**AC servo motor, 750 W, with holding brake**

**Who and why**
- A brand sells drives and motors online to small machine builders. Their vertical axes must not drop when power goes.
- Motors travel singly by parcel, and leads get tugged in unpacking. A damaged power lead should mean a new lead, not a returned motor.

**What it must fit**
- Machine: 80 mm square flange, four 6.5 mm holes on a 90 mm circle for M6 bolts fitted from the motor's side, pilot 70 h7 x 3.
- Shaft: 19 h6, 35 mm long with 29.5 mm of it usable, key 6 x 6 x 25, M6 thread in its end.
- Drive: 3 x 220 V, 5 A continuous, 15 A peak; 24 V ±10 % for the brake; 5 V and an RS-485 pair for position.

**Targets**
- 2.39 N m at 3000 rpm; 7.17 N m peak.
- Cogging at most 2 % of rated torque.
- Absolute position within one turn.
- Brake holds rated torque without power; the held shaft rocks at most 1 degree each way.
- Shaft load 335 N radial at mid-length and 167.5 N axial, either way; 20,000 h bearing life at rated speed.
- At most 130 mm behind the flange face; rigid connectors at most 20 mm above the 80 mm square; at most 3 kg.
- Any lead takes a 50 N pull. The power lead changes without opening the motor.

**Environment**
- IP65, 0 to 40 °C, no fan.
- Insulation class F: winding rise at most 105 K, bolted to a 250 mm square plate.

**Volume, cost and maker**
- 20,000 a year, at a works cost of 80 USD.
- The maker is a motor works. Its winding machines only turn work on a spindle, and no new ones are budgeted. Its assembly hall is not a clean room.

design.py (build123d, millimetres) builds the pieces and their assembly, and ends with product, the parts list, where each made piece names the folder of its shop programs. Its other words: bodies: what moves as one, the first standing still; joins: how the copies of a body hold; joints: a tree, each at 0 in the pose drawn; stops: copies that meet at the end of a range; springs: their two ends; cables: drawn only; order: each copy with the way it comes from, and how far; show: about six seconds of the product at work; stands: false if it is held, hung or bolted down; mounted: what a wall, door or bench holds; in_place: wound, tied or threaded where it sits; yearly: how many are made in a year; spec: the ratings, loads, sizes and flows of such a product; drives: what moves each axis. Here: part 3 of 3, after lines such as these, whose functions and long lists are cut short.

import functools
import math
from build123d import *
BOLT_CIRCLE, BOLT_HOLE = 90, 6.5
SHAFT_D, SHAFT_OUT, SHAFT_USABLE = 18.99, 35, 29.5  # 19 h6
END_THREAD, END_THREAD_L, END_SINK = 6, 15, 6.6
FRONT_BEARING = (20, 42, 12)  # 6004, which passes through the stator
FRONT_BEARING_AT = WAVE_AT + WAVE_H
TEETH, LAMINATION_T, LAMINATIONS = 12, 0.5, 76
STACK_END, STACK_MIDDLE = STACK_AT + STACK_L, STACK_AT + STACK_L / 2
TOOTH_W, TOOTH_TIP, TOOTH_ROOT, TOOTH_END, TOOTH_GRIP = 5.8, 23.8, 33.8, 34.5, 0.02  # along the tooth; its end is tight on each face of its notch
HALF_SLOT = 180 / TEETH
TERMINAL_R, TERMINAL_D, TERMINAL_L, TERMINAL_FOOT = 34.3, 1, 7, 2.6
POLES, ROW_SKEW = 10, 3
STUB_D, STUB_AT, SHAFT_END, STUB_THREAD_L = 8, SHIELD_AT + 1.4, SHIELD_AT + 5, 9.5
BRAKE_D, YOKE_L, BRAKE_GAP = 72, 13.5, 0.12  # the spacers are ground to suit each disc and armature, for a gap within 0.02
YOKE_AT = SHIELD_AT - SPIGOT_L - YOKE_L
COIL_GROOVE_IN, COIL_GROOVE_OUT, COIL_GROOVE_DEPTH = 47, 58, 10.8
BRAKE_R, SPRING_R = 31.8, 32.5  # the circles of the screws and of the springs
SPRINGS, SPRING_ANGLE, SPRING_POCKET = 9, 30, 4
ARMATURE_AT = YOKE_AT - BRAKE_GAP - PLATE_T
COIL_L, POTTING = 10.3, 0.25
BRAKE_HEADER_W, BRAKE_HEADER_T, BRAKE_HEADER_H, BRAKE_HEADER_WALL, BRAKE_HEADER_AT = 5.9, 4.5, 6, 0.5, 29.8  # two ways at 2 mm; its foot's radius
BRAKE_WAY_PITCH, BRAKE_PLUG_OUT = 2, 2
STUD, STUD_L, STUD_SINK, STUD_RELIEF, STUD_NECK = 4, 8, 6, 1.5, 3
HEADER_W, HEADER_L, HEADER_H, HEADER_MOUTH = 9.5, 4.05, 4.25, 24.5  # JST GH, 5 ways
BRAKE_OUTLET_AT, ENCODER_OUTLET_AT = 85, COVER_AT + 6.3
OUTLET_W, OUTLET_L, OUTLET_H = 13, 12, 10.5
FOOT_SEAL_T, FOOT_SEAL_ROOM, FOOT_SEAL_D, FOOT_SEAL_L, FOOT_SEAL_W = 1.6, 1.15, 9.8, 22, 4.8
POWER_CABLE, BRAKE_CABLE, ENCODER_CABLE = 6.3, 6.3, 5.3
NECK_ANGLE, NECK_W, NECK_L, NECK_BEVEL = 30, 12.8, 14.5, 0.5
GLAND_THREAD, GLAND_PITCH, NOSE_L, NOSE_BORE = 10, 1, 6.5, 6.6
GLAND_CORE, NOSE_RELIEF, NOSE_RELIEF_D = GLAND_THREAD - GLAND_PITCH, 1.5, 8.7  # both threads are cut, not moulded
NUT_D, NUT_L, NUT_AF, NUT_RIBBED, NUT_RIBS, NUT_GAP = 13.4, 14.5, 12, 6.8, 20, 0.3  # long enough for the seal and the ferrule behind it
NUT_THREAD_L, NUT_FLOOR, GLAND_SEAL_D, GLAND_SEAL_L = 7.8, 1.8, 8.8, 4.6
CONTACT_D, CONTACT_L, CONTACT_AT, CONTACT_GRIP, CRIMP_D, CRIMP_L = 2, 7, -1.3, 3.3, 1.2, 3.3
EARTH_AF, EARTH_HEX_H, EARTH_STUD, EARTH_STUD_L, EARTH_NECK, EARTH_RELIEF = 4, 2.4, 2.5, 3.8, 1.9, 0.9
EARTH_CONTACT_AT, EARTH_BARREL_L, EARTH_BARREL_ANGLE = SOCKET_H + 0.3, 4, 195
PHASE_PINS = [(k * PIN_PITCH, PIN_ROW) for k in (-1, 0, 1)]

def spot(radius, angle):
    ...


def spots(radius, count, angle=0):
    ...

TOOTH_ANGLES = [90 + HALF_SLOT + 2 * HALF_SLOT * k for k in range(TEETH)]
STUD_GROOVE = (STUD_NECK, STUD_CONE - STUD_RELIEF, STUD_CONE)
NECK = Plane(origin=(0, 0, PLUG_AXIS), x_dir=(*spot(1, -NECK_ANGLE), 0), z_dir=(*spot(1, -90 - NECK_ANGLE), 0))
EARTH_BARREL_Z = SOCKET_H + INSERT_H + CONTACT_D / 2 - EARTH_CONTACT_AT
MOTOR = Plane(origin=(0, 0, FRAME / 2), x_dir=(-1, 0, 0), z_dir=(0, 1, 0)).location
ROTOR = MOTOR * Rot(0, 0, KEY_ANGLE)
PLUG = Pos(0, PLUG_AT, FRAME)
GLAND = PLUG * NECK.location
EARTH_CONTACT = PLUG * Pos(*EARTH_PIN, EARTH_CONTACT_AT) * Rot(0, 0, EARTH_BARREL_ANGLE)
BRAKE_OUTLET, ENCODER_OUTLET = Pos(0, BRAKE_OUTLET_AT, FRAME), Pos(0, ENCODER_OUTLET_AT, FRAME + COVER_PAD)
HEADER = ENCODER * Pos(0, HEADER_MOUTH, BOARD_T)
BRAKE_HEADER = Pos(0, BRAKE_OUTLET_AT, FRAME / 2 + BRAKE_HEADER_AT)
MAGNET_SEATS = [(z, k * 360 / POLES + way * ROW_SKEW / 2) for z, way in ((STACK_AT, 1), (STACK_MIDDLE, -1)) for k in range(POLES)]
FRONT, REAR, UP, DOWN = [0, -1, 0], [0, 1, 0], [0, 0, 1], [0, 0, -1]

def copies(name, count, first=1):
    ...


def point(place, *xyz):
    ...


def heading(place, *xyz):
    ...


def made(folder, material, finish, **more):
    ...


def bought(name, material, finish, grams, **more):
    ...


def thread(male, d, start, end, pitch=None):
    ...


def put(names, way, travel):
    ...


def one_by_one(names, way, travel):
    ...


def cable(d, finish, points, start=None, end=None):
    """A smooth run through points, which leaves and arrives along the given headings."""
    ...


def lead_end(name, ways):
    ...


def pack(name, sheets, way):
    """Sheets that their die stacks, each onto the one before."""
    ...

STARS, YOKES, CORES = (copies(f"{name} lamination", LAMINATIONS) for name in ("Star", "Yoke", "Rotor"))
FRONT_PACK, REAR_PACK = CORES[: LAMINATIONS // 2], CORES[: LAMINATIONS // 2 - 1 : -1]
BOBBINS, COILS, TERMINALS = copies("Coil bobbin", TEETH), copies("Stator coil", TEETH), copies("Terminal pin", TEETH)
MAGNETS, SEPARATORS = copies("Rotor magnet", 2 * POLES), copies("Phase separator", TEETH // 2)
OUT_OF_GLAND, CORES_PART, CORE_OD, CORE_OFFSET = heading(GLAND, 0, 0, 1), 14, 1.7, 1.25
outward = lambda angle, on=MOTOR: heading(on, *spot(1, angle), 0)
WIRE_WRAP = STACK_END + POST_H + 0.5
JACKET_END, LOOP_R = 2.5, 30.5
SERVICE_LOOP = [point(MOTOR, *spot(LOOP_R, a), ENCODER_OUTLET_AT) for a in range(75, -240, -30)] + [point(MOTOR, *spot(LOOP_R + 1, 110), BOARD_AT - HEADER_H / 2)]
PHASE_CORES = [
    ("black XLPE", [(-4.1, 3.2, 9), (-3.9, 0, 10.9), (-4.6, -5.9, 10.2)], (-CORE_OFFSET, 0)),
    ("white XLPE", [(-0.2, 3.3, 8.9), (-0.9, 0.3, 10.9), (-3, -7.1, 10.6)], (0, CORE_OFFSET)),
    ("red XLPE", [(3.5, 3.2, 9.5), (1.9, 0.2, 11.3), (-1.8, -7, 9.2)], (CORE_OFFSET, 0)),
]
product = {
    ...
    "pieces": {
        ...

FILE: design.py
        "Board socket": bought("right-angle board socket for 1.5 mm pins, 3 ways at 4.2, 250 V 15 A, 150 C", "PPS-GF40", "black plastic", 1.6),
        "Shaft": made("shaft", "steel C45", "bright steel", threads=[
            thread(False, END_THREAD, (0, 0, -SHAFT_OUT), (0, 0, END_THREAD_L - SHAFT_OUT)), thread(False, STUD, (0, 0, SHAFT_END), (0, 0, SHAFT_END - STUB_THREAD_L))]),
        "Key": bought("parallel key GB/T 1096 C 6 x 6 x 25, with M3 jacking hole", "steel C45", "dark steel", 6.5),
        "Rotor lamination": made("rotor_lamination", "electrical steel M400-50A", "grey steel"),
        "Rotor magnet": bought("arc magnet, neodymium N45SH, nickel-plated, R19.45 x 33 deg x 19", "neodymium magnet", "nickel", 4.6),
        "Magnet band": bought("aramid banding tape 0.15 mm, epoxy-wetted", "aramid", "#c9a63c plastic", 1),
        "Balance ring": made("balance_ring", "aluminium 5052-H32", "aluminium"),
        "Brake hub": made("brake_hub", "sintered steel", "dark steel"),
        "Brake yoke": made("brake_yoke", "sintered steel", "dark steel"),  # soft iron powder without carbon
        "Brake coil": bought("self-bonding copper winding wire 0.224 mm, grade 1B, class F, 700 turns, brake coil 24 V 11.5 W", "copper", "copper", 40),
        "Brake header": bought("shrouded connector header, 2 ways at 2 mm, keyed, 50 V 2 A, 125 C", "PPS-GF40", "#efe9d2 plastic", 0.2),
        "Brake header plug": bought("connector plug with crimp contacts, 2 ways at 2 mm, keyed, 50 V 2 A, 125 C", "PPS-GF40", "white plastic", 0.2),
        "Brake spring": made("brake_spring", "stainless steel 304", "stainless steel"),
        "Brake armature": made("brake_armature", "steel DC01", "bright steel"),
        "Friction disc": made("friction_disc", "bakelite", "#4a3b2a plastic"),  # a phenolic friction compound
        "Brake end plate": made("brake_end_plate", "steel DC01", "bright steel"),
        "Brake spacer": made("brake_spacer", "stainless steel 303", "stainless steel"),
        "End plate screw": {"bought": "ISO10642 M3x16"},
        "Brake screw": {"bought": "ISO4762 M3x10"},
        "Encoder hub": made("encoder_hub", "brass C360", "brass", threads=[thread(True, STUD, (0, 0, -STUD_L), (0, 0, STUD_GROOVE[1]))]),
        "Encoder magnet": bought("disc magnet 10 x 2.5, magnetised across, neodymium N35SH", "neodymium magnet", "nickel", 1.5),
        "Encoder carrier": made("encoder_carrier", "PBT-GF30", "black plastic"),
        "Encoder board": made("encoder_board", "FR4", "green"),
        "Encoder header": bought("header JST GH SM05B-GHS-TB, 5 ways, 50 V 1 A", "PA6", "#efe9d2 plastic", 0.2),
        "Encoder header plug": bought("plug JST GH GHR-05V-S, 5 ways, 50 V 1 A", "PA6", "white plastic", 0.1),
        "Encoder screw": {"bought": "ISO7045 M2.5x16"},
        "Cover insert": {"bought": "INSERT M2x4"},
        "Cable outlet": made("cable_outlet", "PA6-GF30", "black plastic"),
        "Brake cable seal": made("brake_cable_seal", "silicone", "black rubber"),
        "Encoder cable seal": made("encoder_cable_seal", "silicone", "black rubber"),
        "Brake ferrule": bought("crimp ring for 6.3 mm cable, 7.6 x 2.5 as crimped", "brass C260", "tin", 0.3),
        "Encoder ferrule": bought("crimp ring for 5.3 mm cable, 7.6 x 2.5 as crimped", "brass C260", "tin", 0.5),
        "Outlet screw": {"bought": "ISO7045 M2x10"},
        "Socket gasket": made("socket_gasket", "silicone", "black rubber"),
        "Power socket": made("power_socket", "PBT-GF30 V0", "black plastic"),
        "Phase pin": bought("pin contact 1.5 x 12, silver-plated, 250 V 15 A", "brass C360", "silver", 0.2),
        "Earth pin": made("earth_pin", "brass C360", "silver", threads=[thread(True, EARTH_STUD, (0, 0, -EARTH_STUD_L), (0, 0, -EARTH_RELIEF))]),
        "Socket screw": {"bought": "ISO7045 M2x6"},
        "Tab screw": bought("countersunk screw ISO 7046 M2 x 6", "steel", "zinc steel", 0.15, threads=[thread(True, 2, (0, 0, -6), (0, 0, -1.2))]),
        "Plug gasket": made("plug_gasket", "silicone", "black rubber"),
        "Plug shell": made("plug_shell", "PBT-GF30 V0", "black plastic", threads=[thread(True, GLAND_THREAD, point(NECK.location, 0, 0, NECK_L + NOSE_L), point(NECK.location, 0, 0, NECK_L + NOSE_RELIEF), GLAND_PITCH)]),
        "Plug insert": made("plug_insert", "PBT-GF30 V0", "black plastic"),
        "Plug contact": bought("crimp socket contact for 1.5 mm pins, silver-plated, 250 V 15 A", "phosphor bronze", "silver", 0.12),
        "Earth contact": bought("right-angle crimp socket contact for 1.5 mm pins, silver-plated, 15 A", "phosphor bronze", "silver", 0.15),
        "Gland seal": made("gland_seal", "silicone", "black rubber"),
        "Power ferrule": bought("crimp ring for 6.3 mm cable, 7.6 x 2.5 as crimped", "brass C260", "tin", 0.3),
        "Gland nut": made("gland_nut", "PA6-GF30", "black plastic", threads=[thread(False, GLAND_THREAD, (0, 0, 0), (0, 0, NUT_THREAD_L), GLAND_PITCH)]),
        "Plug screw": {"bought": "ISO4762 M2.5x12"},
        "Power lead plug": bought("plug TE 172167-1, 4 ways, keyed, 600 V 9 A", "PA6", "#efe9d2 plastic", 3),
        "Brake lead plug": bought("plug TE 172165-1, 2 ways, keyed, 600 V 9 A", "PA6", "#efe9d2 plastic", 2),
        "Encoder lead plug": bought("plug TE 172169-1, 9 ways, keyed, 600 V 9 A", "PA6", "#efe9d2 plastic", 5),
        "Rating label": made("rating_label", "PET", "#dfe2ea plastic"),
        "Code label": made("code_label", "PET", "#dfe2ea plastic"),
    },
    "bodies": {
        "frame": ["Housing-1"],
        "rotor": [
            "Shaft-1", "Key-1", *CORES, *MAGNETS, "Magnet band-1", *copies("Balance ring", 2), "Front bearing inner ring-1", "Rear bearing inner ring-1",
            "Brake hub-1", "Bearing circlip-1", "Encoder hub-1", "Encoder magnet-1",
            "Friction disc-1",  # it also floats along its hub, by the brake's gap
        ],
        "armature": ["Brake armature-1"],
    },
    # Every thread takes a sealing threadlocker, which also closes the tapped holes that pass through the housing's top
    "joins": [
        *[[a, b, "press"] for sheets in (STARS, YOKES, FRONT_PACK, REAR_PACK) for a, b in zip(sheets, sheets[1:])],
        *[[star, yoke, "press"] for star, yoke in zip(STARS, YOKES)],
        *[[name, "Housing-1", "press"] for name in (*YOKES, "Key pin-1")],
        *[[coil, bobbin, "linked"] for coil, bobbin in zip(COILS, BOBBINS)],
        *[[name, "Stator potting-1", "glue"] for name in (*BOBBINS, *COILS, *SEPARATORS, YOKES[0], YOKES[-1], "Housing-1", "Key pin-1")],
        # The pins are set in epoxy before winding
        *[[pin, other, how] for pin, bobbin in zip(TERMINALS, BOBBINS) for other, how in ((bobbin, "glue"), ("Ring board-1", "solder"))],
        ["Board socket-1", "Ring board-1", "solder"],
        *[[name, "Shaft-1", "press"] for name in (*CORES, *copies("Balance ring", 2), "Brake hub-1", "Key-1", "Front bearing inner ring-1", "Rear bearing inner ring-1")],
        *[[magnet, f"Balance ring-{1 + k // POLES}", "glue"] for k, magnet in enumerate(MAGNETS)],
        *[["Magnet band-1", magnet, "glue"] for magnet in MAGNETS],
        ["Bearing circlip-1", "Shaft-1", "snap"], ["Bore circlip-1", "Rear shield-1", "snap"],
        ["Shaft seal-1", "Front shield-1", "press"],
        ["Brake coil-1", "Brake yoke-1", "glue"], ["Brake header-1", "Brake yoke-1", "glue"],
        ["Encoder magnet-1", "Encoder hub-1", "glue"], ["Encoder header-1", "Encoder board-1", "solder"],
        ["Encoder header plug-1", "Encoder header-1", "press"], ["Brake header plug-1", "Brake header-1", "press"],  # they latch
        *[[insert, "Rear cover-1", "press"] for insert in copies("Cover insert", 2)],  # knurled, and sunk in hot
        # Epoxy holds the connector's contacts and seals them, and bonds the insert in its shell over 200 mm2
        *[[pin, "Power socket-1", "glue"] for pin in copies("Phase pin", 3)],
        *[[name, "Plug insert-1", "glue"] for name in (*copies("Plug contact", 3), "Earth contact-1", "Plug shell-1")],
        ["Rating label-1", "Housing-1", "glue"], ["Code label-1", "Housing-1", "glue"],
    ],
    "joints": [
        {"name": "shaft", "type": "hinge", "on": "frame", "moves": "rotor", "at": point(MOTOR, 0, 0, FRONT_BEARING_AT + FRONT_BEARING[2] / 2), "axis": FRONT},
        {"name": "brake", "type": "slide", "on": "frame", "moves": "armature", "at": point(MOTOR, 0, 0, ARMATURE_AT), "axis": REAR, "range": [0, BRAKE_GAP]},
    ],
    "stops": [
        {"joint": "brake", "at": 0, "between": ["Brake armature-1", "Friction disc-1"]},
        {"joint": "brake", "at": BRAKE_GAP, "between": ["Brake armature-1", "Brake yoke-1"]},
    ],
    "springs": [
        {"copy": name, "from": ["armature", point(MOTOR, x, y, YOKE_AT - BRAKE_GAP)], "to": ["frame", point(MOTOR, x, y, YOKE_AT + COIL_GROOVE_DEPTH)]}
        for name, (x, y) in zip(copies("Brake spring", SPRINGS), spots(SPRING_R, SPRINGS, SPRING_ANGLE))
    ],
    # 200 turns a phase give 39 V per 1000 rpm. With the magnets at 105 C and the teeth's saturation, 4.1 A give 2.4 N m, 750 W at 3000 rpm, and 13 A give 7.2 N m.
    # A phase has 0.98 ohm: 49 W cold, 71 W at 130 C. With 24 W in iron, seal and brake, on a plate 250 square, the potted winding rises 90 K of class F's 105.
    # The speed is the rated one; at 5000 rpm the winding gives 193 V, within the drive's 220 V.
    # The brake holds 9 x 26 N x 2 faces x 26.7 mm x 0.3 = 3.7 N m, and 3.0 N m at a friction of 0.24; the shaft then rocks 0.6 degrees each way.
    # At 120 C and 21.6 V its coil gives 219 ampere-turns, which release it until wear has opened the gap to 0.19.
    "drives": [{"joint": "shaft", "by": [STARS[LAMINATIONS // 4], MAGNETS[0]], "rated": 2.39, "peak": 7.17, "speed": 18000, "brake": True}],
    # Supply rails, all from the servo drive in its cabinet, which also holds the fuses, the overload trip and the stop circuit:
    #   3 x 220 V, 4.1 A (13 A peak): power lead 4 x 0.75 mm2 -> plug -> phase pins -> board socket -> ring board -> twelve coils in star; its earth core -> earth pin -> housing
    #   24 V, 0.48 A, from the drive's brake relay: brake lead 2 x 0.5 mm2 -> plug under its outlet -> header -> brake coil
    #   5 V, 0.1 A, and the RS-485 pair to the drive's encoder input: shielded encoder lead -> header -> encoder board
    # A stop cuts the three phases and the 24 V, and the springs close the brake.
    "cables": [
        cable(POWER_CABLE, "black rubber", [
            point(GLAND, 0, 0, CORES_PART), point(GLAND, 0, 0, NECK_L + NUT_L + 1), (-29, 21, 86.5), (-44, 16, 81), (-60.5, 20, 71), (-80, 29, 58), (-103, 45, 37.5),
            (-117, 62, 19.5), (-119.5, 79, 6.5), (-105, 93, 3.2), (-93.5, 108, 3.2), (-66, 133, 3.2), lead_end("power", 2)], OUT_OF_GLAND, (1, 0, 0)),
        cable(BRAKE_CABLE, "black rubber", [
            point(BRAKE_OUTLET, 0, 0, FOOT_SEAL_ROOM), point(BRAKE_OUTLET, 0, 0, OUTLET_H), (-3.5, 83.5, 99.5), (-12, 80, 103), (-22, 76, 100.5), (-35, 72, 93), (-61.5, 66, 75),
            (-76.5, 66, 63), (-90, 70, 50), (-103, 78, 35.5), (-111.5, 88, 21), (-112, 101, 7.5), (-97, 115, 3.2), (-66, 144, 3.2), lead_end("brake", 2)], UP, (1, 0, 0)),
        cable(ENCODER_CABLE, "black rubber", [
            point(ENCODER_OUTLET, 0, 0, -JACKET_END), point(ENCODER_OUTLET, 0, 0, OUTLET_H), (-3.5, 109.5, 98.5), (-12, 107, 102), (-21, 103, 99.5), (-32, 99, 93.5), (-59, 92, 76.5),
            (-82.5, 90, 58.5), (-97.5, 93, 44), (-108.5, 99, 29), (-114, 107, 16), (-110.5, 117, 4.5), (-94, 127, 2.7), (-66, 156, 2.7), lead_end("encoder", 3)], UP, (1, 0, 0)),
        # Cores in the plug, and the leads inside the motor
        *[
            cable(CORE_OD, colour, [point(PLUG, *pin, CONTACT_AT + CONTACT_L), *[point(PLUG, *p) for p in way], point(GLAND, *end, CORES_PART)], UP, OUT_OF_GLAND)
            for pin, (colour, way, end) in zip(PHASE_PINS, PHASE_CORES)
        ],
        cable(CORE_OD, "green-yellow XLPE", [
            point(EARTH_CONTACT, EARTH_BARREL_L, 0, EARTH_BARREL_Z), point(PLUG, -3.8, -5.3, 8), point(GLAND, 0, -CORE_OFFSET, CORES_PART)], heading(EARTH_CONTACT, 1, 0, 0), OUT_OF_GLAND),
        *[cable(0.7, "copper", [point(MOTOR, *spot(r, a), WIRE_WRAP) for r in (TOOTH_ROOT - 1, TERMINAL_R)]) for a in TOOTH_ANGLES],
        *[cable(0.7, "copper", [point(MOTOR, *spot(TOOTH_TIP + 4, a + HALF_SLOT + turn), STACK_END + 1) for turn in (-3, 3)]) for a in TOOTH_ANGLES[::2]],
        *[
            run
            for colour, x in (("yellow XLPE", -BRAKE_WAY_PITCH / 2), ("blue XLPE", BRAKE_WAY_PITCH / 2))
            for run in (
                cable(1.5, colour, [point(BRAKE_OUTLET, x, 0, FOOT_SEAL_ROOM), point(BRAKE_HEADER, x, 0, BRAKE_HEADER_H + BRAKE_PLUG_OUT)]),
                cable(0.5, "copper", [point(BRAKE_HEADER, x, 0, BRAKE_HEADER_H + BRAKE_PLUG_OUT), point(MOTOR, -x, COIL_GROOVE_OUT / 2 - POTTING, BRAKE_OUTLET_AT)]),
            )
        ],
        # The encoder's cores lie once round the board in a sleeve, so that they can be plugged in with the cover off
        cable(2.2, "black silicone", [point(ENCODER_OUTLET, 0, 0, -JACKET_END), *SERVICE_LOOP], (0, 0, -1)),
        *[
            cable(0.8, colour, [SERVICE_LOOP[-1], point(HEADER, 1.25 * k, 2.6, HEADER_H / 2)], heading(MOTOR, *spot(1, 30), 0), (0, 0, -1))
            for k, colour in enumerate(("red XLPE", "black XLPE", "blue XLPE", "white XLPE", "grey XLPE"), -2)
        ],
    ],
    "order": [
        pack("star", STARS, REAR), pack("yoke", YOKES, REAR), pack("front pack", FRONT_PACK, REAR), pack("rear pack", REAR_PACK, FRONT),
        # Two bobbins at a time are wound in one wire, on a spindle
        *[{"group": coil, "steps": [{"put": [bobbin]}, put(pin, REAR, 4), {"put": [coil], "in_place": "wound"}]} for bobbin, pin, coil in zip(BOBBINS, TERMINALS, COILS)],
        {"group": "ring board", "steps": [{"put": ["Ring board-1"]}, put("Board socket-1", REAR, 4)]},
        {"group": "stator", "steps": [
            {"put": ["@star"]},
            *[put(f"@{coil}", outward(angle), 12) for coil, angle in zip(COILS, TOOTH_ANGLES)],
            *[put(film, outward(angle + HALF_SLOT), 12) for film, angle in zip(SEPARATORS, TOOTH_ANGLES[1::2])],
            put("@yoke", FRONT, 46),
            # A jig on the stack's rear face and key groove holds the board by its socket's silos, within 0.05, while the pins are soldered
            put("@ring board", REAR, 5),
        ]},

        {"group": "brake", "steps": [
            {"put": ["Brake yoke-1"]},
            put("Brake coil-1", FRONT, 15), put("Brake header-1", FRONT, 8), put(copies("Brake spring", SPRINGS), FRONT, 15), put(copies("Brake spacer", 3), FRONT, 10),
            *one_by_one(["Brake armature-1", "Friction disc-1", "Brake end plate-1"], FRONT, 10),
            put(copies("End plate screw", 3), FRONT, 20),
        ]},
        {"group": "rear end", "steps": [
            {"put": ["Rear shield-1"]},
            put(["Rear bearing inner ring-1", "Rear bearing outer ring-1"], FRONT, 20), put("Bore circlip-1", FRONT, 8),
            put("Rear O-ring-1", FRONT, 20), put("Rear O-ring-2", REAR, 6),
        ]},
        {"group": "rotor", "steps": [
            {"put": ["Shaft-1"]},
            # Each pack is pressed on once; rods through their holes clock them
            *one_by_one(["Balance ring-1", "@front pack", "@rear pack"], REAR, 90),
            *[put(magnet, outward(angle, ROTOR), 5) for magnet, (_, angle) in zip(MAGNETS, MAGNET_SEATS)],
            put("Balance ring-2", REAR, 50),
            {"put": ["Magnet band-1"], "in_place": "wound"},
            put(["Front bearing inner ring-1", "Front bearing outer ring-1"], FRONT, 60),
            put("Brake hub-1", REAR, 35),
            # The closed brake slides onto its hub by hand, in sight through the yoke's bore; the bearing is pressed on only afterward
            put("@brake", REAR, 35), put("@rear end", REAR, 25), put("Bearing circlip-1", REAR, 12), put(copies("Brake screw", 3), REAR, 20),
        ]},
        {"group": "front end", "steps": [{"put": ["Front shield-1"]}, put("Front O-ring-1", REAR, 10), put("Wave washer-1", REAR, 20)]},
        {"group": "encoder hub", "steps": [{"put": ["Encoder hub-1"]}, put("Encoder magnet-1", REAR, 5)]},
        {"group": "encoder board", "steps": [{"put": ["Encoder board-1"]}, put("Encoder header-1", FRONT, 5)]},
        {"group": "cover", "steps": [{"put": ["Rear cover-1"]}, put(copies("Cover insert", 2), UP, 6)]},
        {"group": "socket", "steps": [{"put": ["Power socket-1"]}, put(copies("Phase pin", 3), DOWN, 8)]},
        {"group": "plug insert", "steps": [{"put": ["Plug insert-1"]}, put([*copies("Plug contact", 3), "Earth contact-1"], UP, 10)]},
        {"group": "plug", "steps": [{"put": ["Plug shell-1"]}, put("@plug insert", DOWN, 12), put("Gland seal-1", OUT_OF_GLAND, 6), put("Power ferrule-1", OUT_OF_GLAND, 6), put("Gland nut-1", OUT_OF_GLAND, 14)]},
        {"put": ["Housing-1"]},
        put("Key pin-1", DOWN, 6),
        put("@stator", FRONT, 66),
        # A gauge with the power socket's tail and pins stands in the window, and keeps the silos in line until the resin has set
        {"put": ["Stator potting-1"], "in_place": "poured"},
        # The socket's pins plug into the ring board from outside
        put("Earth pin-1", UP, 6), put("Socket gasket-1", UP, 9), put("@socket", UP, 14), put(["Socket screw-1", "Tab screw-1"], UP, 10),
        put("@rotor", REAR, 140), put(copies("Spring washer", 4, 5), REAR, 6), put(copies("Shield screw", 4, 5), REAR, 20),
        put("@front end", FRONT, 60), put(copies("Spring washer", 4), FRONT, 8), put(copies("Shield screw", 4), FRONT, 22),
        put("Shaft seal-1", FRONT, 40), put("Key-1", heading(ROTOR, 0, 1, 0), 6),
        put("@encoder hub", REAR, 14),
        put("Encoder carrier-1", REAR, 10), put("@encoder board", REAR, 8), put(copies("Encoder screw", 2), REAR, 18),
        {"put": ["Encoder header plug-1"], "path": [[0, 0, 5.6], [0, 14, 0]]},
        put("@cover", REAR, 14), put(copies("Cover screw", 4), REAR, 20),
        put("Plug gasket-1", UP, 8), put("@plug", UP, 12), put(copies("Plug screw", 2), UP, 22),
        put("Brake header plug-1", UP, 10),
        put(["Brake cable seal-1", "Encoder cable seal-1"], UP, 3), put(["Brake ferrule-1", "Encoder ferrule-1"], UP, 3), put(copies("Cable outlet", 2), UP, 8), put(copies("Outlet screw", 4), UP, 18),
        put(["Power lead plug-1", "Brake lead plug-1", "Encoder lead plug-1"], UP, 5),
        put(["Rating label-1", "Code label-1"], [1, 0, 0], 3),
    ],
    "show": [
        {"move": {"brake": BRAKE_GAP}, "seconds": 0.3},
        {"move": {"shaft": 90}, "seconds": 0.6},
        {"move": {"shaft": 180}, "seconds": 0.6},
        {"move": {"shaft": 1080}, "seconds": 2.2},
        {"move": {"shaft": 0}, "seconds": 2},
        {"move": {"brake": 0}, "seconds": 0.3},
    ],
    "stands": False,
    "mounted": ["Front shield-1"],
    "spec": {
        "grams": 2550,
        "volts": 220, "watts": 750, "ip": 65,
        "mates": [["Front shield-1", f"PCD {BOLT_CIRCLE}"], ["Shaft-1", f"M{END_THREAD}"]],
        "loads": [
            {"on": "Shaft-1", "newtons": 335, "way": [0, 0, -1], "at": point(MOTOR, 0, 0, -SHAFT_OUT / 2)},
            {"on": "Shaft-1", "newtons": 167.5, "way": FRONT, "at": point(MOTOR, 0, 0, -SHAFT_OUT)},
            {"joint": "shaft", "newton_metres": 7.17},
        ],
    },
}
